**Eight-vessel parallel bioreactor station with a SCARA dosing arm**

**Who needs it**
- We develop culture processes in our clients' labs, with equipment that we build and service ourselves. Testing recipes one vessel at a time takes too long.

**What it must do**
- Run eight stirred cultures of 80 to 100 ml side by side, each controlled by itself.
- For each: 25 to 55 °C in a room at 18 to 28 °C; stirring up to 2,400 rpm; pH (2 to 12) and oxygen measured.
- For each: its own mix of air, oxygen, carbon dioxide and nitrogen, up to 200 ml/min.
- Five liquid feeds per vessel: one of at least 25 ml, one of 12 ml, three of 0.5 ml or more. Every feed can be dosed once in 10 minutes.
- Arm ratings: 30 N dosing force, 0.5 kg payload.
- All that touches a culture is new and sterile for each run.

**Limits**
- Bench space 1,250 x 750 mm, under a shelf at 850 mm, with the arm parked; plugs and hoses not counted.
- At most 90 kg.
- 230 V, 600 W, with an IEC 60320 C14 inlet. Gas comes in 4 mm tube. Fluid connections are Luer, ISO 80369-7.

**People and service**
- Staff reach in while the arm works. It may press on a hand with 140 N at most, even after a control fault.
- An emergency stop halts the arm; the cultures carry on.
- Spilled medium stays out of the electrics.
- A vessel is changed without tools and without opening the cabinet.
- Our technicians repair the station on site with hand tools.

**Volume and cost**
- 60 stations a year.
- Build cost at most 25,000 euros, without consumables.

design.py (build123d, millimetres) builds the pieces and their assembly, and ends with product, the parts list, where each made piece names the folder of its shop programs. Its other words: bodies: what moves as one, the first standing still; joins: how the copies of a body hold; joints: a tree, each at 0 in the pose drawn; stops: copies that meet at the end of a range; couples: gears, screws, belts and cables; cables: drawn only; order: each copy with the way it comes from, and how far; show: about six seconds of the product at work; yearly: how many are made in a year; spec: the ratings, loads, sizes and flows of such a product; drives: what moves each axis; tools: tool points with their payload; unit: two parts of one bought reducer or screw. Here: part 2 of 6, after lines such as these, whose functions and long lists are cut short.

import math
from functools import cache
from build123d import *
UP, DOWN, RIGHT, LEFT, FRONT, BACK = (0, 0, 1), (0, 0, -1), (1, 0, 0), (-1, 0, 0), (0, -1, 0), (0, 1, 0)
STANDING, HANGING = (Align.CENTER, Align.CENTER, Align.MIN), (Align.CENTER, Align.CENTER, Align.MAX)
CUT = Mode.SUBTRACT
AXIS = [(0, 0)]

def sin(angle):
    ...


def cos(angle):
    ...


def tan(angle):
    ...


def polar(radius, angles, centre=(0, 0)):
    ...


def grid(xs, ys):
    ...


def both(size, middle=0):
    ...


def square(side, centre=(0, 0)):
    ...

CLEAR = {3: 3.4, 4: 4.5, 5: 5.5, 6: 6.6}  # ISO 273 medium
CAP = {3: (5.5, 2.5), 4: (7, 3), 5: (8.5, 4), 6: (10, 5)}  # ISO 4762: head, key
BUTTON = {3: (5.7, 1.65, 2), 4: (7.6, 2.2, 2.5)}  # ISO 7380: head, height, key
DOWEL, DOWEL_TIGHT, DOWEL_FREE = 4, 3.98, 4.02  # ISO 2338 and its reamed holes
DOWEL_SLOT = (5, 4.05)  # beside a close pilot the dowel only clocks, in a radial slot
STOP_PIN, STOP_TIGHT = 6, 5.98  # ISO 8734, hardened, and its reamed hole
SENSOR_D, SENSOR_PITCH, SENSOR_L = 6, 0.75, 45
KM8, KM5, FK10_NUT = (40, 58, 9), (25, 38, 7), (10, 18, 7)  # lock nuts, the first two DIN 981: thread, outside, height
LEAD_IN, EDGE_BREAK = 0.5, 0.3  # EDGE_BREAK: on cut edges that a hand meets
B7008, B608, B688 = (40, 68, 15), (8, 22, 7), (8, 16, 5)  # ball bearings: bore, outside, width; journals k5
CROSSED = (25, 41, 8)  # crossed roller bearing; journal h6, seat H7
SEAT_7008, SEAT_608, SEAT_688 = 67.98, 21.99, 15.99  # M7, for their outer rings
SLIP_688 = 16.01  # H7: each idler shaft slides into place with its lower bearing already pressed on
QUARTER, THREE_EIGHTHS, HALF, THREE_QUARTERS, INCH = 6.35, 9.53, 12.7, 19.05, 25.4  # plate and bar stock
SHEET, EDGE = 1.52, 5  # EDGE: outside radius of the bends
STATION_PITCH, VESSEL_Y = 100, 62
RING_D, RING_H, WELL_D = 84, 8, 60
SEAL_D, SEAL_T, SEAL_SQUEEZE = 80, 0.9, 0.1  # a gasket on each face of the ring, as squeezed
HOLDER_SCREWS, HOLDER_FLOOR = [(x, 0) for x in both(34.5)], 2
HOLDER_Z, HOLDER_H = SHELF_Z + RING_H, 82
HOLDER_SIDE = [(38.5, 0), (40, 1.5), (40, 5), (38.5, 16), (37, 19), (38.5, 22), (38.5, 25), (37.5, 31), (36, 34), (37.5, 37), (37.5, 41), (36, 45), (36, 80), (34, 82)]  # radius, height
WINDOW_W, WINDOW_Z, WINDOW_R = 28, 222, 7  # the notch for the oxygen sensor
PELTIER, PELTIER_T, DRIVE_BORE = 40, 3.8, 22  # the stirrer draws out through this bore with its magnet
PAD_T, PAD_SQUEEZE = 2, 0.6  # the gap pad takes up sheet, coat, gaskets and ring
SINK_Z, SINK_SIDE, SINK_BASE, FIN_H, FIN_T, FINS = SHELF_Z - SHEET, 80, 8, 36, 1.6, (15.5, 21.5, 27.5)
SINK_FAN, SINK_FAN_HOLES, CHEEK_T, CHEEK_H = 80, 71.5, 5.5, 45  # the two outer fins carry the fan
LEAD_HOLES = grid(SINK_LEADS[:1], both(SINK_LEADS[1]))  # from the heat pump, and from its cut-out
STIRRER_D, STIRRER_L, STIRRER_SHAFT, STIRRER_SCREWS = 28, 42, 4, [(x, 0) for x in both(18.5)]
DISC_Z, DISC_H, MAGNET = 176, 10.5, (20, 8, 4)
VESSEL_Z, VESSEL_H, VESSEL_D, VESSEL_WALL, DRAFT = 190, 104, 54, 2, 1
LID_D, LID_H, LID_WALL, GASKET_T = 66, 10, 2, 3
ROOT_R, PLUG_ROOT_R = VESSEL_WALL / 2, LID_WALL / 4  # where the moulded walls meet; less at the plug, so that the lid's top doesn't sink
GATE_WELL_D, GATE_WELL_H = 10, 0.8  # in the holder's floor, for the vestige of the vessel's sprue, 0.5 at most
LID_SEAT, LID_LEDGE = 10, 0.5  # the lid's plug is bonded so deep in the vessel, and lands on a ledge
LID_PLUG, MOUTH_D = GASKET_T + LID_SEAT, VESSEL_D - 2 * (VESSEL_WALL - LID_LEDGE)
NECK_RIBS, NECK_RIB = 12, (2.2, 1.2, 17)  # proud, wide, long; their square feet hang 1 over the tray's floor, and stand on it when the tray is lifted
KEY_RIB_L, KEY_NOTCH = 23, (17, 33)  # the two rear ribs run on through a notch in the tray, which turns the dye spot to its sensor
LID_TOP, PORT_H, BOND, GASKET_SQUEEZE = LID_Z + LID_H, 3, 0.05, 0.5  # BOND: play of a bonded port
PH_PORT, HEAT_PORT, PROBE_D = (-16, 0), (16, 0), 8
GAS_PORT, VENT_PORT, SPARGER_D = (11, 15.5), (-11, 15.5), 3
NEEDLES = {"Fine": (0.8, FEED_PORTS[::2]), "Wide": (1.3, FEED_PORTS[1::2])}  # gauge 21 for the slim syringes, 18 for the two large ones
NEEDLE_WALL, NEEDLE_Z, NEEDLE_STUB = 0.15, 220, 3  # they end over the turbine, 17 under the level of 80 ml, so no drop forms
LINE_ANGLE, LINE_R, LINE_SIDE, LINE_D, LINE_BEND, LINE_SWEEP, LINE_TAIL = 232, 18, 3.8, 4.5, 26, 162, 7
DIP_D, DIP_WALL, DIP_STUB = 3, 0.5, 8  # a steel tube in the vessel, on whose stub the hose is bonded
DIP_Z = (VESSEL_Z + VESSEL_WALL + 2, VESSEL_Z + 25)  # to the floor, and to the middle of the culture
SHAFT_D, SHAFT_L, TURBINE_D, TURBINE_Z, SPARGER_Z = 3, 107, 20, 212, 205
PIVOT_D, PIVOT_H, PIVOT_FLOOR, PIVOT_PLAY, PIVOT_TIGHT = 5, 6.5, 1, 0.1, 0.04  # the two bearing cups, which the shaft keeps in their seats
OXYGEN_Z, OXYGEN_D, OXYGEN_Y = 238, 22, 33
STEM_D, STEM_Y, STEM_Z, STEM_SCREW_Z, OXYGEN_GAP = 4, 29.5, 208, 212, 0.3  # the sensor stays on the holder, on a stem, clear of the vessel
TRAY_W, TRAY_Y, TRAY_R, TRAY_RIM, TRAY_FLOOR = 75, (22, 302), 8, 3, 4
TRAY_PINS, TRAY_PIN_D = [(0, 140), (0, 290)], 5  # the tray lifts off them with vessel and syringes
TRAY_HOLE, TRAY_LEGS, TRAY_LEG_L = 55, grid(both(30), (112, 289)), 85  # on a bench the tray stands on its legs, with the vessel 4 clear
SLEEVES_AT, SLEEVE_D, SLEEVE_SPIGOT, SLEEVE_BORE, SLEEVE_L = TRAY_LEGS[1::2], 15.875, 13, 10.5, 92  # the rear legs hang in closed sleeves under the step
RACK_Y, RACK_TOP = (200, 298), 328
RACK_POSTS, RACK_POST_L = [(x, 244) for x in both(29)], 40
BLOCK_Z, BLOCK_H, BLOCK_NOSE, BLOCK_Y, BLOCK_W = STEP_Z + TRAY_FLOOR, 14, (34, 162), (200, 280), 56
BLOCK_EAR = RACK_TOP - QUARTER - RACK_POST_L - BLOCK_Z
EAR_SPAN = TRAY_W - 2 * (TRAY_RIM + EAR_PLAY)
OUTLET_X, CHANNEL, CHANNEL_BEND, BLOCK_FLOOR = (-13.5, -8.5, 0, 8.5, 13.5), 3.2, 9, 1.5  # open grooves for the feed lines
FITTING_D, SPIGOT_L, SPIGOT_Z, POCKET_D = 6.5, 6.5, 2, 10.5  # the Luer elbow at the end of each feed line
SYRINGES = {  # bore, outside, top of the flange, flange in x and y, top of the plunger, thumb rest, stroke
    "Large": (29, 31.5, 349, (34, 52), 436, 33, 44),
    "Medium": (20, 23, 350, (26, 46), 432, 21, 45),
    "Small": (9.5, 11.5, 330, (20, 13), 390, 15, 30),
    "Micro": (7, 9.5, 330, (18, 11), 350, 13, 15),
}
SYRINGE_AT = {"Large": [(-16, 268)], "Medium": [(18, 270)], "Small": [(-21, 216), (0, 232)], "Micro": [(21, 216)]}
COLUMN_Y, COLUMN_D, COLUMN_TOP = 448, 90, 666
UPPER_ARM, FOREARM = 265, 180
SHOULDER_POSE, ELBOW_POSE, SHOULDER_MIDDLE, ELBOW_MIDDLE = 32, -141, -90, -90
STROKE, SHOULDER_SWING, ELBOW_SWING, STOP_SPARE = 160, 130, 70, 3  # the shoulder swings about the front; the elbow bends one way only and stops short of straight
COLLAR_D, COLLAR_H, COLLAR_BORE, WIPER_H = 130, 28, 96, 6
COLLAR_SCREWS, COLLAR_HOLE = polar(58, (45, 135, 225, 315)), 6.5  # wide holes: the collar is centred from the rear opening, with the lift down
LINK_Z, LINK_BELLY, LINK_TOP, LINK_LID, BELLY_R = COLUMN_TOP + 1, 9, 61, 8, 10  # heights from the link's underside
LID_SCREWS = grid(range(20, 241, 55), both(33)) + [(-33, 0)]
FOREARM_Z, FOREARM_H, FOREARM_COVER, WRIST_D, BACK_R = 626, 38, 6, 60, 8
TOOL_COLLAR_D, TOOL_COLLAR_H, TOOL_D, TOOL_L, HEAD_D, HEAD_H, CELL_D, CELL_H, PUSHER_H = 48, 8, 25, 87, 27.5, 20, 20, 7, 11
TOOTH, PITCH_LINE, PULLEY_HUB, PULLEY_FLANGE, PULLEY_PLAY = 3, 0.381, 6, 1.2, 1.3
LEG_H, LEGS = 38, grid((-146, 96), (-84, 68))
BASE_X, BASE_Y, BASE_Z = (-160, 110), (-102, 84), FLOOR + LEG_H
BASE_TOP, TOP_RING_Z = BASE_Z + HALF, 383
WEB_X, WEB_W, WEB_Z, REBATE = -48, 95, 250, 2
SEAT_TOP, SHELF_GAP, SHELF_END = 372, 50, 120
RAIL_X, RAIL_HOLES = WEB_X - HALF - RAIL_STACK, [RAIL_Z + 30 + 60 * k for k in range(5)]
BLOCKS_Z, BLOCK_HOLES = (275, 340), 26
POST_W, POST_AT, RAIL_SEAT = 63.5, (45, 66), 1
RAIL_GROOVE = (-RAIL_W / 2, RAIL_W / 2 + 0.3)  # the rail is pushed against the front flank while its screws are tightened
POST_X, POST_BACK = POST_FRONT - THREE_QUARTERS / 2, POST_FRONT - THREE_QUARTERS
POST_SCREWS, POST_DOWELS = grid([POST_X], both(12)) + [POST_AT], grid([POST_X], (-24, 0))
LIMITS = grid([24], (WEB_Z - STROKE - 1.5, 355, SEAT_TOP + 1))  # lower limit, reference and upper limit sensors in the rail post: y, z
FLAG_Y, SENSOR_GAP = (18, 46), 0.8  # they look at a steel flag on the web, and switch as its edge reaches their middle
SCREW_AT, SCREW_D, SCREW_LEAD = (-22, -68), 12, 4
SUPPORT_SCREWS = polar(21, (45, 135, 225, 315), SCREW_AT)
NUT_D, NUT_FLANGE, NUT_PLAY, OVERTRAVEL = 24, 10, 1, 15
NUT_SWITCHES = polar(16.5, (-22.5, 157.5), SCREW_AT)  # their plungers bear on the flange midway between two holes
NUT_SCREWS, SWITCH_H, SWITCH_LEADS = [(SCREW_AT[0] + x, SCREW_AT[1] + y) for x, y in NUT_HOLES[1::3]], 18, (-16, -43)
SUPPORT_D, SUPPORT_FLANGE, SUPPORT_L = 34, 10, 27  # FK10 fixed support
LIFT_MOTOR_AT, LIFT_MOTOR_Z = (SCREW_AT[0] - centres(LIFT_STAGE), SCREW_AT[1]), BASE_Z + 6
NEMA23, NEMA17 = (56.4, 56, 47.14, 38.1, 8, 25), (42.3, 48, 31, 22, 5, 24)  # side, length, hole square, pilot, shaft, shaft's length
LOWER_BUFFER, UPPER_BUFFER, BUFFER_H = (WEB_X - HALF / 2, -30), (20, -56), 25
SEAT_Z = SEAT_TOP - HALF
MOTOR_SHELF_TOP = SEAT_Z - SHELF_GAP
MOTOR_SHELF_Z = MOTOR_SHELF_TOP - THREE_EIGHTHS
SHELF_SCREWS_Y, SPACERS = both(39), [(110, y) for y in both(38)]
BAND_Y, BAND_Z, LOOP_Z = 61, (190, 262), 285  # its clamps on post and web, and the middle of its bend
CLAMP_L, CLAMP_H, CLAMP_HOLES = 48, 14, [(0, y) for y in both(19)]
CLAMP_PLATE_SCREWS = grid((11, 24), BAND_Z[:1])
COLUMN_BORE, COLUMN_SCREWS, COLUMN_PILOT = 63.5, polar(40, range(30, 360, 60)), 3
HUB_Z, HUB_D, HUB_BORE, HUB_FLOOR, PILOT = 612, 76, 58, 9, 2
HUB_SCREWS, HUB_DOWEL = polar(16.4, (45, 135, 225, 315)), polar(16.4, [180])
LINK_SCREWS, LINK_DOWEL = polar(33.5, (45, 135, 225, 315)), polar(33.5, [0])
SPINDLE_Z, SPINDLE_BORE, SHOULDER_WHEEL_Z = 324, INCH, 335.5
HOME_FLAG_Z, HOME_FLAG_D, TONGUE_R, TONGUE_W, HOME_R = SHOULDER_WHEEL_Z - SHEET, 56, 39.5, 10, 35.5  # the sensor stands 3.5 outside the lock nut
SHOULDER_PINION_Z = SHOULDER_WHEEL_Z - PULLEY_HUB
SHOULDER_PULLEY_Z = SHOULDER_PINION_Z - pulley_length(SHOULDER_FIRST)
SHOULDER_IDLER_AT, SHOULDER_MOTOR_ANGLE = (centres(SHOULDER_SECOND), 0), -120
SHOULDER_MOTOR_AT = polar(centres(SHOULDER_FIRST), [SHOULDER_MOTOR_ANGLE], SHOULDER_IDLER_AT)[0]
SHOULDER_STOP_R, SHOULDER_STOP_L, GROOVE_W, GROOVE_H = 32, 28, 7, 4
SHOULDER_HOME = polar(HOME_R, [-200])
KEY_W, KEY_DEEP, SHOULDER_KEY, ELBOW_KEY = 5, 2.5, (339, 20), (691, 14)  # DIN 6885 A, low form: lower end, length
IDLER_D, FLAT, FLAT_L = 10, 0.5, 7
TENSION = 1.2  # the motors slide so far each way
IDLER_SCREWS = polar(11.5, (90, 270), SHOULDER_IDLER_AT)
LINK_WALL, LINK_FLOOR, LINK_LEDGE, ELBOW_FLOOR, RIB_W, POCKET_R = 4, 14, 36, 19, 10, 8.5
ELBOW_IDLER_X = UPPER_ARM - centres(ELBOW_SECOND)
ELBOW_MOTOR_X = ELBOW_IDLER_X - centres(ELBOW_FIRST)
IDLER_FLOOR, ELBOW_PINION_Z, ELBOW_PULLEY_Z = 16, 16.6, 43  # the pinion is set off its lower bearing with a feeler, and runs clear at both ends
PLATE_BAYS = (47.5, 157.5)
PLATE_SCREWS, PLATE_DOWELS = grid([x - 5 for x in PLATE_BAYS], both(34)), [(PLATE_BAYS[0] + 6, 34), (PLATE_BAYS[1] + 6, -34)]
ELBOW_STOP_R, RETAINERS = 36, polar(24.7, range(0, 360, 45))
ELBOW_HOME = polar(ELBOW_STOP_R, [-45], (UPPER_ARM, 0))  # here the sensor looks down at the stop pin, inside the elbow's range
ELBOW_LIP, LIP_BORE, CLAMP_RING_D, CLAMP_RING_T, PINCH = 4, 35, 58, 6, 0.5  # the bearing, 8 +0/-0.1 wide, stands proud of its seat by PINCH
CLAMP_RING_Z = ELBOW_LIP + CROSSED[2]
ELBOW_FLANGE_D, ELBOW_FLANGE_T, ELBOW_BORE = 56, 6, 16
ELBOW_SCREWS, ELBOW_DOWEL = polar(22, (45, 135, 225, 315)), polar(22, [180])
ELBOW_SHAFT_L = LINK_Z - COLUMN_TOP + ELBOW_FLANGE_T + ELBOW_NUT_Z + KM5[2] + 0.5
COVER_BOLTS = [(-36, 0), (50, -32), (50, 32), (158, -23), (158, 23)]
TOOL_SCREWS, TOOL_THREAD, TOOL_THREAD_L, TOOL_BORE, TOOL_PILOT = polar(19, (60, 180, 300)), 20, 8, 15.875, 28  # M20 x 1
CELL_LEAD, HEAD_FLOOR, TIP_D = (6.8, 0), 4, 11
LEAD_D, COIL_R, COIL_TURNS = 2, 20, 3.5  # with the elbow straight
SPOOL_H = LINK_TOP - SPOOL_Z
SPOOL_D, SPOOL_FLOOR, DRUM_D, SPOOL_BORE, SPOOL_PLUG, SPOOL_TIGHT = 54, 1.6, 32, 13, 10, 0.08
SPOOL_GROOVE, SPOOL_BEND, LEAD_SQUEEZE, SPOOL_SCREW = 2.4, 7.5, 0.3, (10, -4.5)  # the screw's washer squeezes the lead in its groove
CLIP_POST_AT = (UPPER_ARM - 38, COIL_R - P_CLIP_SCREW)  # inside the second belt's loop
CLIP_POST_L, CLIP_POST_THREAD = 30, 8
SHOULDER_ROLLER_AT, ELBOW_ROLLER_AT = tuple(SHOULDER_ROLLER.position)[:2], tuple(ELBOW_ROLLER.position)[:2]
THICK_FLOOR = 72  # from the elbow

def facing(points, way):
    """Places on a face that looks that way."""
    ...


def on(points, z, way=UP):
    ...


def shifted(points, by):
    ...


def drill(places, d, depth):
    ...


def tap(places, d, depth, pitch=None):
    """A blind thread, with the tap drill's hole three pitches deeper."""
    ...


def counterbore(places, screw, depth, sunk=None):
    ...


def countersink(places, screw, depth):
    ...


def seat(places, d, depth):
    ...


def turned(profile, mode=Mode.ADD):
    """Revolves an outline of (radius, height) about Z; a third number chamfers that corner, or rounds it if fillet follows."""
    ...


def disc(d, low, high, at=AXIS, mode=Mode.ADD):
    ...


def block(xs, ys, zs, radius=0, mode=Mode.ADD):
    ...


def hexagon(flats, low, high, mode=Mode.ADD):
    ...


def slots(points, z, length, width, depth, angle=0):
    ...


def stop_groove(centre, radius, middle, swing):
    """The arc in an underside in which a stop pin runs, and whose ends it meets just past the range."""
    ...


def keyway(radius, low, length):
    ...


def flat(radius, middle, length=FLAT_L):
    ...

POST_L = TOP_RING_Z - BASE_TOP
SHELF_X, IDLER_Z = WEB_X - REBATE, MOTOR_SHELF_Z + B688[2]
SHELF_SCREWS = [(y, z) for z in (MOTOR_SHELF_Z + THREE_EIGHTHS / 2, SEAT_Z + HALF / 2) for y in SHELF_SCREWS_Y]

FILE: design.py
def make_lift_base():
    sunk = BASE_TOP - LIFT_MOTOR_Z
    with BuildPart() as base:
        block(BASE_X, BASE_Y, (0, HALF), 12)
        block((-30, 80), (-32, 40), (0, HALF), 12, CUT)  # room for the carriage's leads
        block(both(NEMA23[0] / 2 + 2.5, LIFT_MOTOR_AT[0]), both(NEMA23[0] / 2 + 2.5, LIFT_MOTOR_AT[1]), (HALF - sunk, HALF), 6, CUT)
        drill(on([LIFT_MOTOR_AT], HALF), NEMA23[3] + TENSION, HALF)
        drill(on(square(NEMA23[2], LIFT_MOTOR_AT) + SUPPORT_SCREWS, HALF), 4, HALF)
        seat(on([SCREW_AT], HALF), SUPPORT_D + 0.02, HALF)
        drill(on([LOWER_BUFFER], HALF), 6, HALF)
        drill(on(LEGS + POST_SCREWS, HALF), CLEAR[6], HALF)
        drill(on(POST_DOWELS, HALF), DOWEL_FREE, HALF)
    return base.part


def make_rail_post():
    """The rail's groove and both ends are cut in one set-up; dowels place it on the base, and the top ring on it."""
    front = THREE_QUARTERS / 2
    with BuildPart() as post:
        Box(THREE_QUARTERS, POST_W, POST_L, align=STANDING)
        block((front - RAIL_SEAT, front), RAIL_GROOVE, (0, POST_L), mode=CUT)
        screws, dowels = [shifted(points, (-POST_X, 0)) for points in (POST_SCREWS[:2], POST_DOWELS)]
        tap(on(screws, POST_L) + on(screws, 0, DOWN), 6, 14)
        drill(on(dowels, POST_L) + on(dowels, 0, DOWN), DOWEL_TIGHT, 8)
        drill(facing([(front, y, z - BASE_TOP) for y, z in grid([0], RAIL_HOLES) + CLAMP_PLATE_SCREWS], RIGHT), 4, THREE_QUARTERS)
        drill(facing([(front, y, z - BASE_TOP) for y, z in LIMITS], RIGHT), SENSOR_D, THREE_QUARTERS)
    return post.part


def make_clamp_plate():
    """Reaches out behind the rail post for the flat cable's fixed clamp; x runs across, y up from the clamp's middle."""
    with BuildPart() as plate:
        block((4, BAND_Y + CLAMP_L / 2 + 2), both(10), (0, QUARTER), 4)
        drill(on([(y, 0) for y, _ in CLAMP_PLATE_SCREWS], QUARTER), CLEAR[4], QUARTER)
        drill(on([(BAND_Y + y, 0) for _, y in CLAMP_HOLES], QUARTER), 4, QUARTER)
    return plate.part


def make_round_post():
    with BuildPart() as post:
        Cylinder(INCH / 2, POST_L, align=STANDING)
        tap(on(AXIS, POST_L) + on(AXIS, 0, DOWN), 6, 14)
    return post.part


def make_top_ring():
    with BuildPart() as ring:
        with BuildSketch() as plan:
            Polygon((-110, -36), (-38, -88), (36, -70), (64, -30), (64, 84), (-20, 66), (-110, 36), align=None)
            fillet(plan.vertices(), 12)
        extrude(amount=HALF)
        drill(on(AXIS, HALF), COLLAR_BORE, HALF)
        counterbore(on(POST_SCREWS, HALF), 6, HALF)
        drill(on(POST_DOWELS, HALF), DOWEL_FREE, HALF)
        seat(on([SCREW_AT], 0, DOWN), SEAT_608, B608[2] + 0.5)
        drill(on([SCREW_AT], HALF), 16, HALF)
        drill(on([UPPER_BUFFER], HALF), 4, HALF)
        drill(on(COLLAR_SCREWS, HALF), 12.5, HALF)  # for the driver
    return ring.part


def make_carriage_web():
    """Lies on its back: x runs across, y up from its lower edge, and the shelves stand on its upper face."""
    with BuildPart() as web:
        side, height, ear, ear_top = WEB_W / 2, SEAT_TOP - WEB_Z, BAND_Y + CLAMP_L / 2 + 1, 2 * (BAND_Z[1] - WEB_Z)
        with BuildSketch() as plan:  # the ear carries the flat cable's moving clamp
            Polygon((-side, 0), (ear, 0), (ear, ear_top), (side, ear_top), (side, height), (-side, height), align=None)
            fillet(plan.vertices().filter_by(lambda v: v.X > side + 1 or abs(v.Y - ear_top) < 1), 6)
        extrude(amount=HALF)
        drill(on([(BAND_Y + y, BAND_Z[1] - WEB_Z) for _, y in CLAMP_HOLES], HALF), 4, HALF)
        block(both(WEB_W), (SEAT_Z - WEB_Z, SEAT_TOP), (HALF - REBATE, HALF), mode=CUT)
        block(both(WEB_W), (MOTOR_SHELF_Z - WEB_Z, MOTOR_SHELF_TOP - WEB_Z + 0.2), (HALF - REBATE, HALF), mode=CUT)
        counterbore(on([p for z in BLOCKS_Z for p in square(BLOCK_HOLES, (0, z - WEB_Z))], HALF), 4, HALF, HALF - 8)
        drill(on(shifted(SHELF_SCREWS, (0, -WEB_Z)), HALF), CLEAR[5], HALF)
    return web.part


def make_sensor_flag():
    """Lies on the web's back, under two of the shelves' screws."""
    with BuildPart() as flag:
        block(FLAG_Y, (0, SEAT_TOP - WEB_Z), (0, SHEET), 1)
        drill(on(shifted(SHELF_SCREWS[1::2], (0, -WEB_Z)), SHEET), CLEAR[5], SHEET)
    return flag.part


def make_column_seat():
    with BuildPart() as shelf:
        with BuildSketch() as plan:
            Polygon((SHELF_X, -WEB_W / 2), (0, -WEB_W / 2), (10, -63), (30, -63), (40, -WEB_W / 2), (SHELF_END, -WEB_W / 2),
                    (SHELF_END, WEB_W / 2), (SHELF_X, WEB_W / 2), align=None)  # the nose meets the upper buffer
            fillet(plan.vertices().filter_by(lambda v: v.X > SHELF_X + 1), 8)
        extrude(amount=HALF)
        seat(on(AXIS, HALF), B7008[1], COLUMN_PILOT + 0.5)
        drill(on(AXIS, HALF), 52, HALF)
        drill(on(COLUMN_SCREWS, HALF), CLEAR[4], HALF)
        stop_groove((0, 0), SHOULDER_STOP_R, SHOULDER_MIDDLE, SHOULDER_SWING)
        seat(on([SHOULDER_IDLER_AT], 0, DOWN), SEAT_688, B688[2] + 0.2)
        drill(on([SHOULDER_IDLER_AT], HALF), 12, HALF)
        drill(on(SPACERS, HALF), 5, HALF)
        drill(on([SHOULDER_ROLLER_AT], HALF), 4, HALF)
        tap(facing([(SHELF_X, y, HALF / 2) for y in SHELF_SCREWS_Y], LEFT), 5, 11)
    return shelf.part


def motor_slots(centre, z, depth, angle):
    """A 42 mm motor's pilot and screws, with room to tighten its belt."""
    slots([centre], z, NEMA17[3] + 0.2 + 2 * TENSION, NEMA17[3] + 0.2, depth, angle)
    slots(square(NEMA17[2], centre), z, CLEAR[3] + 0.2 + 2 * TENSION, CLEAR[3] + 0.2, depth, angle)


def make_motor_shelf():
    with BuildPart() as shelf:
        with BuildSketch() as plan:
            Polygon((SHELF_X, -92), (68, -92), (SHELF_END, -WEB_W / 2), (SHELF_END, WEB_W / 2), (SHELF_X, WEB_W / 2), align=None)
            fillet(plan.vertices().filter_by(lambda v: v.X > SHELF_X + 1 or v.Y < 0), 8)
        extrude(amount=THREE_EIGHTHS)
        seat(on(AXIS, THREE_EIGHTHS), 36, THREE_EIGHTHS)  # cable way
        seat(on([SCREW_AT], 0, DOWN), NUT_D + NUT_PLAY, THREE_EIGHTHS)  # the nut finds its own place on the screw
        drill(on(NUT_SCREWS, THREE_EIGHTHS), 3, THREE_EIGHTHS)
        drill(on(NUT_SWITCHES, THREE_EIGHTHS), 5, THREE_EIGHTHS)
        drill(on([SWITCH_LEADS], THREE_EIGHTHS), CLEAR[5], THREE_EIGHTHS)
        seat(on([SHOULDER_IDLER_AT], 0, DOWN), SLIP_688, B688[2])  # the idler shaft draws out downward, and frees both belts
        drill(on(IDLER_SCREWS, THREE_EIGHTHS), 4, THREE_EIGHTHS)
        drill(on([SHOULDER_ROLLER_AT], THREE_EIGHTHS), 8, THREE_EIGHTHS)  # for the driver
        drill(on([SHOULDER_IDLER_AT], THREE_EIGHTHS), 12, THREE_EIGHTHS)
        motor_slots(SHOULDER_MOTOR_AT, THREE_EIGHTHS, THREE_EIGHTHS, SHOULDER_MOTOR_ANGLE)
        drill(on(SHOULDER_HOME, THREE_EIGHTHS), SENSOR_D, THREE_EIGHTHS)
        drill(on(SPACERS, THREE_EIGHTHS), CLEAR[5], THREE_EIGHTHS)
        tap(facing([(SHELF_X, y, THREE_EIGHTHS / 2) for y in SHELF_SCREWS_Y], LEFT), 5, 11)
    return shelf.part


# ================================================================ column and shoulder
def make_collar():
    rim = COLLAR_D / 2
    with BuildPart() as collar:
        with BuildSketch(Plane.XZ):
            with BuildLine():
                Polyline((rim - 14, COLLAR_H), (COLLAR_BORE / 2 + LEAD_IN, COLLAR_H), (COLLAR_BORE / 2, COLLAR_H - LEAD_IN), (COLLAR_BORE / 2, 0),
                         (rim - EDGE_BREAK, 0), (rim, EDGE_BREAK), (rim, 8 - EDGE_BREAK), (rim - EDGE_BREAK, 8), (rim - 1, 8), (rim - 2, 13), (rim - 7, 21), (rim - 8, 21))
                RadiusArc((rim - 8, 21), (rim - 14, COLLAR_H), -8)
            make_face()
        revolve(axis=Axis.Z)
        tap(on(COLLAR_SCREWS, 0, DOWN), 4, 8)
    return collar.part


def make_column():
    length, outer, bearing, bore = COLUMN_TOP - SEAT_TOP, COLUMN_D / 2, SEAT_7008 / 2, COLUMN_BORE / 2
    lower, upper, head = B7008[2] - COLUMN_PILOT, HUB_Z - SEAT_TOP, HUB_D / 2 + 2
    with BuildPart() as column:
        turned([(bearing, 0, LEAD_IN), (outer, 0, LEAD_IN), (outer, length, LEAD_IN), (head, length, LEAD_IN), (head, upper), (bearing, upper, LEAD_IN),
                (bearing, upper - B7008[2]), (bore, upper - B7008[2]), (bore, lower), (bearing, lower)])
        tap(on(COLUMN_SCREWS, 0, DOWN), 4, 9)
    return column.part


def make_shoulder_shaft():
    length, journal, waist = HUB_Z + PILOT - SPINDLE_Z, B7008[0] / 2, 17
    lower, upper = SEAT_TOP + B7008[2] - SPINDLE_Z, length - PILOT - B7008[2] - 3
    with BuildPart() as shaft:  # M40 x 1.5 at the lower end
        turned([(SPINDLE_BORE / 2, 0, LEAD_IN), (journal, 0, 1), (journal, lower), (waist, lower + 8), (waist, upper - 8), (journal, upper),
                (journal, length, LEAD_IN), (SPINDLE_BORE / 2, length, LEAD_IN)])
        keyway(journal, SHOULDER_KEY[0] - SPINDLE_Z, SHOULDER_KEY[1])
        tap(on(HUB_SCREWS, length), 4, 9)
        drill(on(HUB_DOWEL, length), DOWEL_TIGHT, 8)
    return shaft.part


def make_home_flag():
    """The washer between lock nut and wheel; the stop pin's end keys it, and the reference sensor sees its tongue."""
    with BuildPart() as flag:
        with BuildSketch() as plan:
            Circle(TONGUE_R)
            Rectangle(TONGUE_R + 1, TONGUE_W, align=(Align.MIN, Align.CENTER), mode=Mode.INTERSECT)
            Circle(HOME_FLAG_D / 2)
            fillet(plan.vertices().filter_by(lambda v: v.X > 0 and abs(v.Y) > 1), 1.5)
        extrude(amount=SHEET)
        drill(on(AXIS, SHEET), KM8[0] + 0.3, SHEET)
        drill(on([(SHOULDER_STOP_R, 0)], SHEET), STOP_PIN + 0.3, SHEET)
    return flag.part


def make_shoulder_hub():
    """The cup on the shaft's top, in which the elbow motor hangs."""
    length, pilot = LINK_Z + PILOT - HUB_Z, B7008[0] / 2 + 0.01
    with BuildPart() as hub:
        turned([(12, PILOT), (pilot, PILOT), (pilot, 0, LEAD_IN), (24, 0), (24, 1.5), (HUB_D / 2 - 0.01, 1.5, LEAD_IN), (HUB_D / 2 - 0.01, length, LEAD_IN),
                (HUB_BORE / 2, length, LEAD_IN), (HUB_BORE / 2, HUB_FLOOR), (12, HUB_FLOOR, LEAD_IN)])
        drill(on(HUB_SCREWS, HUB_FLOOR), CLEAR[4], HUB_FLOOR)
        slots(HUB_DOWEL, HUB_FLOOR, *DOWEL_SLOT, HUB_FLOOR)
        tap(on(LINK_SCREWS, length), 4, 10)
        drill(on(LINK_DOWEL, length), DOWEL_TIGHT, 8)
    return hub.part


def idler_outline(span, beyond=0):
    """Between two 688 bearings, from the lower shoulder."""
    journal, low, high = B688[0] / 2, -B688[2], span + B688[2] + beyond
    return [(0, low), (journal, low, LEAD_IN), (journal, 0), (IDLER_D / 2 - 0.01, 0), (IDLER_D / 2 - 0.01, span), (journal, span), (journal, high, LEAD_IN), (0, high)]


def make_shoulder_idler_shaft():
    with BuildPart() as shaft:
        turned(idler_outline(SEAT_Z - IDLER_Z))
        for z in (SHOULDER_PULLEY_Z, SHOULDER_PINION_Z):
            flat(IDLER_D / 2, z + PULLEY_HUB / 2 - IDLER_Z)
    return shaft.part


# ================================================================ upper link
def arm_outline(length, root, tip):
    """Two round ends and their tangents."""
    lean = math.degrees(math.asin((root - tip) / length))
    with BuildSketch() as outline:
        with BuildLine():
            a, b = (root * sin(lean), root * cos(lean)), (length + tip * sin(lean), tip * cos(lean))
            ThreePointArc(a, (-root, 0), (a[0], -a[1]))
            Line((a[0], -a[1]), (b[0], -b[1]))
            ThreePointArc((b[0], -b[1]), (length + tip, 0), b)
            Line(b, a)
        make_face()
    return outline.sketch


def pocket_outline(outline, screws, ledges=()):
    """The room inside a link: a rib runs from the wall to each screw, and the corners have the cutter's radius."""
    with BuildSketch() as pocket:
        add(outline)
        for x, y in screws:
            out = math.copysign(90, y) if y else 180 * (x < 0)
            with Locations(Location((x, y, 0), out)):
                SlotCenterPoint((RIB_W, 0), (0, 0), RIB_W, mode=CUT)
        for x in ledges:
            with Locations(*grid([x], both(LID_SCREWS[1][1] + RIB_W / 2))):
                Rectangle(LID_SCREWS[2][0] - LID_SCREWS[0][0], 2 * RIB_W, mode=CUT)
        offset(amount=-POCKET_R)
        offset(amount=POCKET_R)
    return pocket.sketch

def make_upper_link():
    radius, elbow = COLUMN_D / 2, [(UPPER_ARM, 0)]
    inside = arm_outline(UPPER_ARM, radius - LINK_WALL, radius - LINK_WALL)
    with BuildPart() as link:
        with Locations((UPPER_ARM / 2, 0, LINK_BELLY)):
            Box(UPPER_ARM, COLUMN_D, LINK_TOP - LINK_BELLY, align=STANDING)
        fillet(link.edges().filter_by(Axis.X).group_by(Axis.Z)[0], BELLY_R)
        disc(COLUMN_D, 0, LINK_TOP, AXIS + elbow)
        extrude(Pos(0, 0, LINK_LEDGE) * pocket_outline(inside, LID_SCREWS), amount=LINK_TOP, dir=UP, mode=CUT)
        lower = pocket_outline(inside, LID_SCREWS, PLATE_BAYS)
        extrude(Pos(0, 0, ELBOW_FLOOR) * lower, amount=LINK_TOP, dir=UP, mode=CUT)
        with BuildSketch(Plane.XY.offset(LINK_FLOOR)):  # the floor stays thick at the elbow
            add(lower)
            with Locations((UPPER_ARM, 0)):
                Rectangle(2 * THICK_FLOOR, COLUMN_D, mode=CUT)
            offset(amount=0.1 - POCKET_R)
            offset(amount=POCKET_R - 0.1)
        extrude(amount=LINK_TOP, dir=UP, mode=CUT)
        disc(22, LINK_FLOOR, IDLER_FLOOR, [(ELBOW_IDLER_X, 0)])
        seat(on([(ELBOW_IDLER_X, 0)], IDLER_FLOOR), SLIP_688, B688[2] + 0.3)  # the idler's lower bearing floats
        drill(on([(ELBOW_IDLER_X, 0)], IDLER_FLOOR), 12, B688[2] + 0.5)
        seat(on(AXIS, 0, DOWN), HUB_D + 0.02, PILOT)
        drill(on(AXIS, LINK_TOP), HUB_BORE, LINK_TOP)
        drill(on(LINK_SCREWS, LINK_FLOOR), CLEAR[4], LINK_FLOOR)
        drill(on(LINK_DOWEL, LINK_FLOOR), DOWEL_FREE, LINK_FLOOR)
        drill(on(elbow, ELBOW_FLOOR), CLAMP_RING_D + 0.4, ELBOW_FLOOR - CLAMP_RING_Z + PINCH)
        seat(on(elbow, CLAMP_RING_Z - PINCH), CROSSED[1], CROSSED[2] - PINCH)
        drill(on(elbow, ELBOW_FLOOR), LIP_BORE, ELBOW_FLOOR)
        tap(on(shifted(RETAINERS, elbow[0]), CLAMP_RING_Z - PINCH), 3, 7)
        stop_groove(elbow[0], ELBOW_STOP_R, ELBOW_MIDDLE, ELBOW_SWING)
        drill(on(ELBOW_HOME, ELBOW_FLOOR), SENSOR_D, ELBOW_FLOOR)
        tap(on([ELBOW_ROLLER_AT], ELBOW_FLOOR), 4, 5.5)
        tap(on([CLIP_POST_AT], ELBOW_FLOOR), 4, CLIP_POST_THREAD + 1)
        tap(on(LID_SCREWS, LINK_TOP), 3, 7)
        tap(on(PLATE_SCREWS, LINK_LEDGE), 4, 9)
        drill(on(PLATE_DOWELS, LINK_LEDGE), DOWEL_TIGHT, 8)
    return link.part


def make_link_lid():
    with BuildPart() as lid:
        extrude(arm_outline(UPPER_ARM, COLUMN_D / 2, COLUMN_D / 2), amount=LINK_LID, dir=UP)
        fillet(lid.edges().group_by(Axis.Z)[-1], LINK_LID - 0.01)
        block((-26, UPPER_ARM + 24), both(27), (0, LINK_LID - 3), 20, CUT)
        counterbore(on(LID_SCREWS, LINK_LID), 3, LINK_LID, 3.2)
    return lid.part


def make_drive_plate():
    """Carries the elbow motor and the idler's upper bearing."""
    idler = [(ELBOW_IDLER_X, 0)]
    with BuildPart() as plate:
        with BuildSketch() as plan:
            with Locations((-24, 0)):
                Rectangle(PLATE_BAYS[1] + 24, 44, align=(Align.MIN, Align.CENTER))
            with Locations(*grid(PLATE_BAYS, [0])):
                Rectangle(26, 80)
            fillet(plan.vertices(), 5.5)
        extrude(amount=QUARTER)
        slots([(90, 0)], QUARTER, 56, 22, QUARTER)
        motor_slots((ELBOW_MOTOR_X, 0), QUARTER, QUARTER, 0)
        seat(on(idler, 0, DOWN), SEAT_688, B688[2])  # pressed home, the bearing lies flush and sets the shaft's height
        drill(on(idler, QUARTER), 12, QUARTER)
        drill(on(PLATE_SCREWS, QUARTER), CLEAR[4], QUARTER)
        drill(on(PLATE_DOWELS, QUARTER), DOWEL_FREE, QUARTER)
    return plate.part


def make_elbow_idler_shaft():
    with BuildPart() as shaft:
        turned(idler_outline(LINK_LEDGE - IDLER_FLOOR, 20))
        flat(IDLER_D / 2, ELBOW_PINION_Z + PULLEY_HUB / 2 + 1 - IDLER_FLOOR)
        flat(B688[0] / 2, ELBOW_PULLEY_Z + PULLEY_HUB / 2 - IDLER_FLOOR)
    return shaft.part


def make_elbow_shaft():
    """From the underside of its flange; M25 x 1.5 at the top."""
    foot = LINK_Z - COLUMN_TOP + ELBOW_FLANGE_T
    journal, flange, shoulder, length = CROSSED[0] / 2, ELBOW_FLANGE_D / 2 - 0.01, foot + ELBOW_LIP, ELBOW_SHAFT_L
    with BuildPart() as shaft:
        turned([(ELBOW_BORE / 2, 0, 1), (flange, 0, LEAD_IN), (flange, ELBOW_FLANGE_T, LEAD_IN), (14, ELBOW_FLANGE_T), (14, shoulder), (journal, shoulder),
                (journal, length, 1), (ELBOW_BORE / 2, length, 1)])
        keyway(journal, ELBOW_KEY[0] - LINK_Z + foot, ELBOW_KEY[1])
        drill(on(ELBOW_SCREWS, ELBOW_FLANGE_T), 4, ELBOW_FLANGE_T)
        drill(on(ELBOW_DOWEL, ELBOW_FLANGE_T), DOWEL_TIGHT, ELBOW_FLANGE_T)
    return shaft.part


def make_clamp_ring():
    """Presses the elbow bearing's split outer ring shut, and takes the upward thrust of dosing. It bears on that ring only, and is stiff enough to keep its gap to the link."""
    with BuildPart() as ring:
        turned([(LIP_BORE / 2, 0), (CLAMP_RING_D / 2, 0, 0.3), (CLAMP_RING_D / 2, CLAMP_RING_T, 0.3), (LIP_BORE / 2, CLAMP_RING_T)])
        drill(on(RETAINERS, CLAMP_RING_T), CLEAR[3], CLAMP_RING_T)
    return ring.part


def make_inner_spacer():
    """From the elbow bearing's inner ring up to the wheel."""
    bore, outside, length = CROSSED[0] / 2 + 0.05, 14.3, ELBOW_FLOOR - CLAMP_RING_Z
    with BuildPart() as spacer:
        turned([(bore, 0), (outside, 0, 0.3), (outside, length, 0.3), (bore, length)])
    return spacer.part


def spool_groove():
    """The lead's way across the spool's top: out from the axis, then round into the coil."""
    with BuildLine(mode=Mode.PRIVATE) as path:
        Line((0, 0), (SPOOL_BEND, 0))
        CenterArc((SPOOL_BEND, SPOOL_BEND), SPOOL_BEND, -90, 120)
    return path.wire()


def make_lead_spool():
    """From the shoulder that stands on the elbow shaft. Its floor keeps the coil off lock nut and belt, and its drum keeps the coil centred."""
    plug, bore, rim, drum = (ELBOW_BORE + SPOOL_TIGHT) / 2, SPOOL_BORE / 2, SPOOL_D / 2, DRUM_D / 2
    with BuildPart() as spool:
        turned([(bore, -SPOOL_PLUG), (plug, -SPOOL_PLUG, LEAD_IN), (plug, 0), (rim, 0), (rim, SPOOL_FLOOR, LEAD_IN), (drum, SPOOL_FLOOR),
                (drum, SPOOL_H, LEAD_IN), (bore, SPOOL_H, LEAD_IN)])
        with BuildSketch(Plane.XY.offset(SPOOL_H)):
            SlotArc(spool_groove(), SPOOL_GROOVE)
        extrude(amount=LEAD_D - LEAD_SQUEEZE, dir=DOWN, mode=CUT)
        drill(on([SPOOL_SCREW], SPOOL_H), 4, SPOOL_H)
    return spool.part


# ================================================================ forearm and tool
def make_forearm():
    boss, root, tip = COLUMN_TOP - FOREARM_Z, COLUMN_D / 2, WRIST_D / 2
    ceiling = boss - 2 * ELBOW_FLANGE_T
    with BuildPart() as arm:
        extrude(arm_outline(FOREARM, root, tip), amount=FOREARM_H, dir=UP)
        fillet(arm.edges().group_by(Axis.Z)[-1], BACK_R)
        disc(COLUMN_D, 0, boss)
        pocket = pocket_outline(arm_outline(FOREARM, root - LINK_WALL, tip - LINK_WALL), COVER_BOLTS)
        extrude(pocket, amount=ceiling, dir=UP, mode=CUT)
        with BuildSketch():  # the roof stays thick at the elbow
            add(pocket)
            Rectangle(2 * COVER_BOLTS[1][0], COLUMN_D, mode=CUT)
            offset(amount=0.1 - POCKET_R)
            offset(amount=POCKET_R - 0.1)
        extrude(amount=FOREARM_H - LINK_WALL, dir=UP, mode=CUT)
        seat(on(AXIS, boss), ELBOW_FLANGE_D + 0.02, ELBOW_FLANGE_T)
        drill(on(AXIS, boss), 24, boss)
        drill(on(ELBOW_SCREWS, boss), CLEAR[4], boss)
        drill(on(ELBOW_DOWEL, boss), DOWEL_FREE, boss)
        drill(on(polar(ELBOW_STOP_R, [0]), boss), STOP_TIGHT, 8.5)
        tap(on(COVER_BOLTS, 0, DOWN), 3, 7)
    return arm.part


def make_forearm_cover():
    with BuildPart() as cover:
        extrude(arm_outline(FOREARM, COLUMN_D / 2, WRIST_D / 2), amount=FOREARM_COVER, dir=UP)
        fillet(cover.edges().group_by(Axis.Z)[0], FOREARM_COVER - 1)
        counterbore(on(COVER_BOLTS, 0, DOWN), 3, FOREARM_COVER, 3.2)
        seat(on([(FOREARM, 0)], 0, DOWN), TOOL_PILOT + 0.02, FOREARM_COVER)
        drill(on(shifted(TOOL_SCREWS, (FOREARM, 0)), FOREARM_COVER), CLEAR[3], FOREARM_COVER)
    return cover.part


def make_tool_collar():
    with BuildPart() as collar:
        pilot, top = TOOL_PILOT / 2 - 0.01, TOOL_COLLAR_H + 4
        turned([(TOOL_THREAD / 2, 0), (TOOL_COLLAR_D / 2, 0, 1), (TOOL_COLLAR_D / 2, TOOL_COLLAR_H), (pilot, TOOL_COLLAR_H), (pilot, top, LEAD_IN), (TOOL_THREAD / 2, top)])
        drill(on(TOOL_SCREWS, TOOL_COLLAR_H), 3, TOOL_COLLAR_H)
    return collar.part


def make_tool_tube():
    thread, neck, bore = TOOL_THREAD / 2, TOOL_THREAD / 2 - 0.8, TOOL_BORE / 2
    end = [(bore, -TOOL_THREAD_L), (thread, -TOOL_THREAD_L, 0.8), (thread, -2), (neck, -2), (neck, 0), (TOOL_D / 2, 0, 0.3)]
    with BuildPart() as tube:
        turned(end + [(p[0], TOOL_L - p[1], *p[2:]) for p in end[::-1]])
    return tube.part


def make_tool_head():
    with BuildPart() as head:
        tube = TOOL_D / 2
        turned([(0, 0), (HEAD_D / 2, 0, LEAD_IN), (HEAD_D / 2, 4), (tube, 11), (tube, 14), (tube - 0.4, 15), (tube, 16), (tube, HEAD_H, 0.3), (0, HEAD_H)])
        tap(on(AXIS, HEAD_H), TOOL_THREAD, TOOL_THREAD_L + 2, 1)
        drill(on(AXIS, HEAD_H), TOOL_THREAD - 1, HEAD_H - HEAD_FLOOR)
        drill(on(AXIS + [CELL_LEAD], HEAD_H), CLEAR[4], HEAD_H)  # a nut holds the load cell, so its lead isn't twisted
    return head.part


def make_pusher():
    """From its tip, whose flat spreads the arm's weight to 116 N/cm2; three claws guard the load cell against knocks from the side."""
    plate, rim = PUSHER_H - 2.5, HEAD_D / 2 - 0.25
    with BuildPart() as pusher:
        turned([(0, 0), (TIP_D / 2, 0), (TIP_D / 2 + EDGE_BREAK, EDGE_BREAK), (TIP_D / 2 + EDGE_BREAK, plate), (rim, plate), (rim, PUSHER_H + CELL_H - 0.4), (CELL_D / 2 + 1, PUSHER_H + CELL_H - 0.4),
                (CELL_D / 2 + 1, PUSHER_H), (0, PUSHER_H)])
        with BuildSketch(Plane.XY.offset(PUSHER_H)):
            Circle(HEAD_D)
            with PolarLocations(rim, 3, 20):
                Rectangle(10, 6, mode=CUT)
        extrude(amount=CELL_H, mode=CUT)
        tap(on(AXIS, PUSHER_H), 4, 5.5)
    return pusher.part


# ================================================================ culture station
FOOT_DEEP = HOLDER_Z - SINK_Z - PELTIER_T - PAD_T + PAD_SQUEEZE
LINE_PORTS = [polar(side, [LINE_ANGLE + 90], polar(LINE_R, [LINE_ANGLE])[0])[0] for side in both(LINE_SIDE)]


def vessel_radius(z):
    """The vessel's outside at that height in the cabinet."""
    return VESSEL_D / 2 - (VESSEL_Z + VESSEL_H - z) * tan(DRAFT)


def make_holder_ring():
    height = RING_H - 2 * SEAL_T
    with BuildPart() as ring:
        turned([(WELL_D / 2 + 0.1, 0), (RING_D / 2, 0), (RING_D / 2, height, 2), (WELL_D / 2 + 0.1, height, LEAD_IN)])
        drill(on(HOLDER_SCREWS, height), CLEAR[4], height)
    return ring.part


def make_holder_gasket():
    """Keeps spills on the shelf out of the cabinet."""
    thickness = SEAL_T + SEAL_SQUEEZE
    with BuildPart() as gasket:
        Cylinder(SEAL_D / 2, thickness, align=STANDING)
        drill(on(AXIS, thickness), WELL_D + 0.2, thickness)
        drill(on(HOLDER_SCREWS, thickness), CLEAR[4], thickness)
    return gasket.part


def window_outline():
    low, half, side, above = WINDOW_Z - HOLDER_Z, WINDOW_W / 2, RING_D / 2, HOLDER_H + WINDOW_W
    with BuildSketch() as window:
        Polygon((-half, low), (half, low), (half, HOLDER_H), (side, HOLDER_H), (side, above), (-side, above), (-side, HOLDER_H), (-half, HOLDER_H), align=None)
        fillet(window.vertices().group_by(Axis.Y)[0], half - 0.5)
        fillet(window.vertices().filter_by(lambda v: abs(v.X) < half + 1 and v.Y > HOLDER_H - 1), WINDOW_R)
    return window.sketch


def make_holder():
    """The thermal sleeve, a closed cup; its foot lies on the heat pump's pad, and the stirrer's magnet turns under its floor."""
    floor, play = VESSEL_Z - HOLDER_Z, 0.1
    with BuildPart() as holder:
        turned([(DRIVE_BORE / 2, -FOOT_DEEP), (WELL_D / 2, -FOOT_DEEP, LEAD_IN), (WELL_D / 2, 0), *HOLDER_SIDE, (vessel_radius(HOLDER_Z + HOLDER_H) + play, HOLDER_H, 1),
                (vessel_radius(VESSEL_Z) + play, floor), (0, floor), (0, floor - HOLDER_FLOOR), (DRIVE_BORE / 2, floor - HOLDER_FLOOR)])
        drill(on(AXIS, floor), GATE_WELL_D, GATE_WELL_H)
        extrude(Plane.XZ * window_outline(), amount=RING_D, dir=FRONT, mode=CUT)
        tap(on(HOLDER_SCREWS, 0, DOWN), 4, 9)
        drill(on([(0, -STEM_Y)], OXYGEN_Z - HOLDER_Z), STEM_D + 0.1, OXYGEN_Z - STEM_Z)  # the sensor's stem, and its set screw
        drill(facing([(0, -RING_D / 2, STEM_SCREW_Z - HOLDER_Z)], FRONT), 3, RING_D / 2 - STEM_Y)
    return holder.part


def make_heat_sink():
    """Hangs from its upper face; the stirrer motor sits between the fins, and the fan blows up into them: 0.047 m2 at 30 W/m2K, 0.7 K/W."""
    hanging = (Align.CENTER, Align.MAX)
    with BuildPart() as sink:
        with BuildSketch(Plane.YZ):
            Rectangle(SINK_FAN_HOLES + CHEEK_T, SINK_BASE, align=hanging)
            with Locations(*[(y, 0) for fin in FINS for y in both(fin)]):
                Rectangle(FIN_T, SINK_BASE + FIN_H, align=hanging)
            with Locations(*grid(both(SINK_FAN_HOLES / 2), [0])):
                Rectangle(CHEEK_T, SINK_BASE + CHEEK_H, align=hanging)
        extrude(amount=SINK_SIDE / 2, both=True)
        drill(on(AXIS, 0), DRIVE_BORE, SINK_BASE)
        drill(on(HOLDER_SCREWS + LEAD_HOLES, 0), CLEAR[4], SINK_BASE)
        drill(on(STIRRER_SCREWS, 0), 3, SINK_BASE)
        tap(on(square(SINK_FAN_HOLES), -SINK_BASE - CHEEK_H, DOWN), 3, 7)
    return sink.part


def make_magnet_disc():
    """No wider than the magnet, which its spigot centres."""
    with BuildPart() as cup:
        bore, spigot, rim, floor = STIRRER_SHAFT / 2 + 0.015, (MAGNET[1] - BOND) / 2, MAGNET[0] / 2, DISC_H - MAGNET[2]
        turned([(bore, 0, 0.3), (5, 0, 0.3), (5, floor - 2), (rim, floor - 2, 0.3), (rim, floor), (spigot, floor), (spigot, DISC_H, 0.3), (bore, DISC_H)])
    return cup.part


def make_vessel():
    """100 ml stand 57 deep; the boss on the floor takes the impeller's lower bearing."""
    foot, top, flange, pivot = vessel_radius(VESSEL_Z), VESSEL_D / 2, VESSEL_H - VESSEL_WALL, (PIVOT_D + PIVOT_PLAY) / 2
    ledge, at_ledge = VESSEL_H - LID_SEAT, MOUTH_D / 2 - LID_SEAT * tan(DRAFT)
    with BuildPart() as vessel:
        turned([(0, 0), (foot, 0, 1.5), (top - VESSEL_WALL * tan(DRAFT), flange, ROOT_R, fillet),
                (LID_D / 2, flange), (LID_D / 2, VESSEL_H), (MOUTH_D / 2, VESSEL_H, LEAD_IN), (at_ledge, ledge), (at_ledge - LID_LEDGE, ledge),
                (foot - VESSEL_WALL + VESSEL_WALL * tan(DRAFT), VESSEL_WALL, 0.8), (4, VESSEL_WALL, 0.5), (3.9, VESSEL_WALL + 3), (pivot, VESSEL_WALL + 3, 0.3),
                (pivot, VESSEL_WALL), (0, VESSEL_WALL)])
        proud, wide, long = NECK_RIB
        step = 360 / NECK_RIBS
        for length, count, first in ((KEY_RIB_L, 2, 90 - step / 2), (long, NECK_RIBS - 2, 90 + 1.5 * step)):
            with BuildSketch(Plane.XY.offset(flange)):
                with PolarLocations(top - 1, count, first, count * step):
                    Rectangle(proud + 1, wide + 2 * length * tan(DRAFT), align=(Align.MIN, Align.CENTER))
            extrude(amount=-length, taper=DRAFT)
    return vessel.part


def make_lid_gasket():
    with BuildPart() as gasket:
        Cylinder(LID_D / 2 - 0.5, GASKET_T + GASKET_SQUEEZE, align=STANDING)
        drill(on(AXIS, 0, DOWN), MOUTH_D, GASKET_T + GASKET_SQUEEZE)
    return gasket.part


def lid_inside():
    """The room under the lid, between skirt, plug and bearing boss; from the skirt's lower edge."""
    roof, lean, pivot = LID_H - LID_WALL, tan(DRAFT), (PIVOT_D - PIVOT_TIGHT) / 2
    plug = lambda z: MOUTH_D / 2 - BOND + (z + GASKET_T) * lean
    return [(0, roof), (pivot, roof), (pivot, roof - 3, 0.3), (3.9, roof - 3), (4, roof, 0.5), (plug(-LID_PLUG) - 1.5 - (roof + LID_PLUG) * lean, roof, PLUG_ROOT_R, fillet),
            (plug(-LID_PLUG) - 1.5, -LID_PLUG), (plug(-LID_PLUG), -LID_PLUG), (plug(roof), roof, PLUG_ROOT_R, fillet),
            (LID_D / 2 - LID_WALL - roof * lean, roof, ROOT_R, fillet), (LID_D / 2 - LID_WALL, 0)]


def make_vessel_lid():
    ports = (([PH_PORT, HEAT_PORT], PROBE_D), ([GAS_PORT, VENT_PORT], SPARGER_D), (LINE_PORTS, DIP_D), *[(points, d) for d, points in NEEDLES.values()])
    with BuildPart() as lid:
        turned([*lid_inside(), (LID_D / 2, 0), (LID_D / 2 - LID_H * tan(DRAFT), LID_H, 1), (0, LID_H)])
        for points, d in ports:
            disc(d + 2.6, LID_H, LID_H + PORT_H, points)
            with Locations(*on(points, LID_H - LID_WALL)):
                Cone((d + BOND) / 2, (d + BOND) / 2 + (PORT_H + LID_WALL) * tan(DRAFT), PORT_H + LID_WALL, align=STANDING, mode=CUT)
    return lid.part


def dip_pipe(d, wall, length):
    with BuildPart() as pipe:
        Cylinder(d / 2, length, align=STANDING)
        Cylinder(d / 2 - wall, length, align=STANDING, mode=CUT)
    return pipe.part


def make_fine_needle():
    return dip_pipe(NEEDLES["Fine"][0], NEEDLE_WALL, LID_TOP + PORT_H + NEEDLE_STUB - NEEDLE_Z)


def make_wide_needle():
    return dip_pipe(NEEDLES["Wide"][0], NEEDLE_WALL, LID_TOP + PORT_H + NEEDLE_STUB - NEEDLE_Z)


def make_harvest_tube():
    return dip_pipe(DIP_D, DIP_WALL, LID_TOP + PORT_H + DIP_STUB - DIP_Z[0])


def make_sampling_tube():
    return dip_pipe(DIP_D, DIP_WALL, LID_TOP + PORT_H + DIP_STUB - DIP_Z[1])


def make_impeller_shaft():
    with BuildPart() as shaft:
        turned([(0, 0), (SHAFT_D / 2, 0, 0.3), (SHAFT_D / 2, SHAFT_L, 0.3), (0, SHAFT_L)])
    return shaft.part


def make_pivot_cup():
    with BuildPart() as cup:
        bore = SHAFT_D / 2 + 0.05
        turned([(0, 0), (PIVOT_D / 2, 0), (PIVOT_D / 2, PIVOT_H), (bore, PIVOT_H, 0.3), (bore, PIVOT_FLOOR), (0, PIVOT_FLOOR)])
    return cup.part


def make_impeller():
    """A six-blade disc turbine, about its middle."""
    with BuildPart() as impeller:
        Cylinder(TURBINE_D * 0.375, 1.5)
        Cylinder(3, 6)
        with PolarLocations(TURBINE_D * 0.375, 6):
            Box(TURBINE_D / 4, 1.2, TURBINE_D / 5)
        Cylinder((SHAFT_D + BOND) / 2, 6, mode=CUT)
    return impeller.part


SPARGER_TOP = LID_TOP + (PORT_H - LID_WALL) / 2
SPARGER_DROP, SPARGER_BEND, SPARGER_REACH = SPARGER_TOP - SPARGER_Z, 7, 13


def make_sparger():
    """From its upper end; the foot points along x, under the turbine."""
    with BuildPart() as sparger:
        with BuildLine(Plane.XZ):
            FilletPolyline((0, 0), (0, -SPARGER_DROP), (SPARGER_REACH, -SPARGER_DROP), radius=SPARGER_BEND)
        with BuildSketch():
            Circle(SPARGER_D / 2)
            Circle(SPARGER_D / 2 - 0.5, mode=CUT)
        sweep()
    return sparger.part


def make_tray():
    """The carrier: vessel, feed lines and filled syringes are put together on it under a hood, and it is set on the step by hand."""
    with BuildPart() as tray:
        block(both(TRAY_W / 2), TRAY_Y, (0, HALF), TRAY_R)
        block(both(TRAY_W / 2 - TRAY_RIM), (TRAY_Y[0] + TRAY_RIM, TRAY_Y[1] - TRAY_RIM), (TRAY_FLOOR, HALF), TRAY_R - TRAY_RIM, CUT)
        drill(on([(0, VESSEL_Y)], TRAY_FLOOR), TRAY_HOLE, TRAY_FLOOR)
        block(both(KEY_NOTCH[0] / 2), (VESSEL_Y, VESSEL_Y + KEY_NOTCH[1]), (0, TRAY_FLOOR), 5, CUT)
        drill(on(TRAY_LEGS, TRAY_FLOOR), CLEAR[4], TRAY_FLOOR)
        countersink(on(RACK_POSTS, 0, DOWN), 4, TRAY_FLOOR)
        drill(on(TRAY_PINS, TRAY_FLOOR), TRAY_PIN_D + 0.2, TRAY_FLOOR)
    return tray.part


def make_leg_sleeve():
    """Hangs from the step's top; it is closed, so spills stay out of the cabinet."""
    bore, spigot, outside, floor = SLEEVE_BORE / 2, SLEEVE_SPIGOT / 2, SLEEVE_D / 2, -TRAY_LEG_L - 2
    with BuildPart() as sleeve:
        turned([(0, -SLEEVE_L), (outside, -SLEEVE_L), (outside, -SHEET), (spigot, -SHEET), (spigot, 0), (bore, 0, LEAD_IN), (bore, floor), (0, floor - bore / tan(59))])
    return sleeve.part


def make_rack():
    with BuildPart() as rack:
        block(both(TRAY_W / 2), RACK_Y, (0, QUARTER), TRAY_R)
        for size, points in SYRINGE_AT.items():
            drill(on(points, QUARTER), SYRINGES[size][1] + 0.5, QUARTER)
        countersink(on(RACK_POSTS, QUARTER), 4, QUARTER)
    return rack.part


FEED_SOCKETS = [SYRINGE_AT["Small"][0], SYRINGE_AT["Large"][0], SYRINGE_AT["Small"][1], SYRINGE_AT["Medium"][0], SYRINGE_AT["Micro"][0]]


def feed_outline():
    with BuildSketch() as outline:
        for width, (front, back) in ((BLOCK_W, BLOCK_Y), (BLOCK_NOSE[0], (BLOCK_NOSE[1], BLOCK_Y[1])), (EAR_SPAN, both(6, RACK_POSTS[1][1]))):
            with Locations((0, (front + back) / 2)):
                Rectangle(width, back - front)
        fillet(outline.vertices().filter_by(lambda v: abs(v.X) < BLOCK_W / 2 + 1), 3.5)
        fillet(outline.vertices().filter_by(lambda v: abs(v.X) > BLOCK_W / 2 + 5), 2.5)
    return outline.sketch


def feed_corners():
    """From beyond the nose to each socket."""
    corners = [[(outlet, BLOCK_NOSE[1] - CHANNEL), (outlet, y - abs(x - outlet)), (x, y)] for outlet, (x, y) in zip(OUTLET_X, FEED_SOCKETS)]
    return [line[::2] if line[0][0] == line[2][0] else line for line in corners]


def feed_channels():
    """The grooves' middle lines."""
    lines = []
    for corners in feed_corners():
        with BuildLine(mode=Mode.PRIVATE) as line:
            FilletPolyline(*corners, radius=CHANNEL_BEND) if len(corners) > 2 else Line(*corners)
        lines.append(line.wire())
    return lines


def make_feed_block():
    """Stays dry: the Luer elbows of the vessel's own sterile feed lines, locked to their syringes, drop into its five pockets, and their tubes into its open grooves."""
    depth = BLOCK_H - BLOCK_FLOOR
    with BuildPart() as body:
        extrude(feed_outline(), amount=BLOCK_H, dir=UP)
        for x, y in RACK_POSTS:
            block(both(10, x * 1.15), both(12, y), (BLOCK_EAR, BLOCK_H), 4, CUT)
        drill(on(RACK_POSTS, BLOCK_EAR), CLEAR[4], BLOCK_EAR)
        drill(on(FEED_SOCKETS, BLOCK_H), POCKET_D, depth)
        edges = [edge for line in feed_channels() for edge in line.edges()]
        with BuildSketch(Plane.XY.offset(BLOCK_H)):
            for edge in edges:
                SlotCenterPoint(edge.center(), edge @ 1, CHANNEL) if edge.geom_type == GeomType.LINE else SlotArc(edge, CHANNEL)
        extrude(amount=-depth, mode=CUT)
    return body.part


# ================================================================ bought parts: fasteners
def shank(d, length):
    return [(0, -length), (d / 2, -length, 0.12 * d)]


@cache
def make_cap_screw(d, length):
    with BuildPart() as screw:
        turned([*shank(d, length), (d / 2, 0), (CAP[d][0] / 2, 0), (CAP[d][0] / 2, d, 0.08 * d), (0, d)])
        hexagon(CAP[d][1], 0.45 * d, d, CUT)
    return screw.part


@cache
def make_button_screw(d, length):
    head, height, key = BUTTON[d]
    with BuildPart() as screw:
        turned([*shank(d, length), (d / 2, 0), (head / 2, 0), (head / 2, 0.15 * height), (0.42 * head, 0.55 * height), (0.24 * head, height), (0, height)])
        hexagon(key, 0.35 * height, height, CUT)
    return screw.part


@cache
def make_sunk_screw(d, length):
    with BuildPart() as screw:
        turned([*shank(d, length), (d / 2, -0.62 * d), (1.12 * d, 0), (0, 0)])
        hexagon(BUTTON[d][2], -0.4 * d, 0, CUT)
    return screw.part
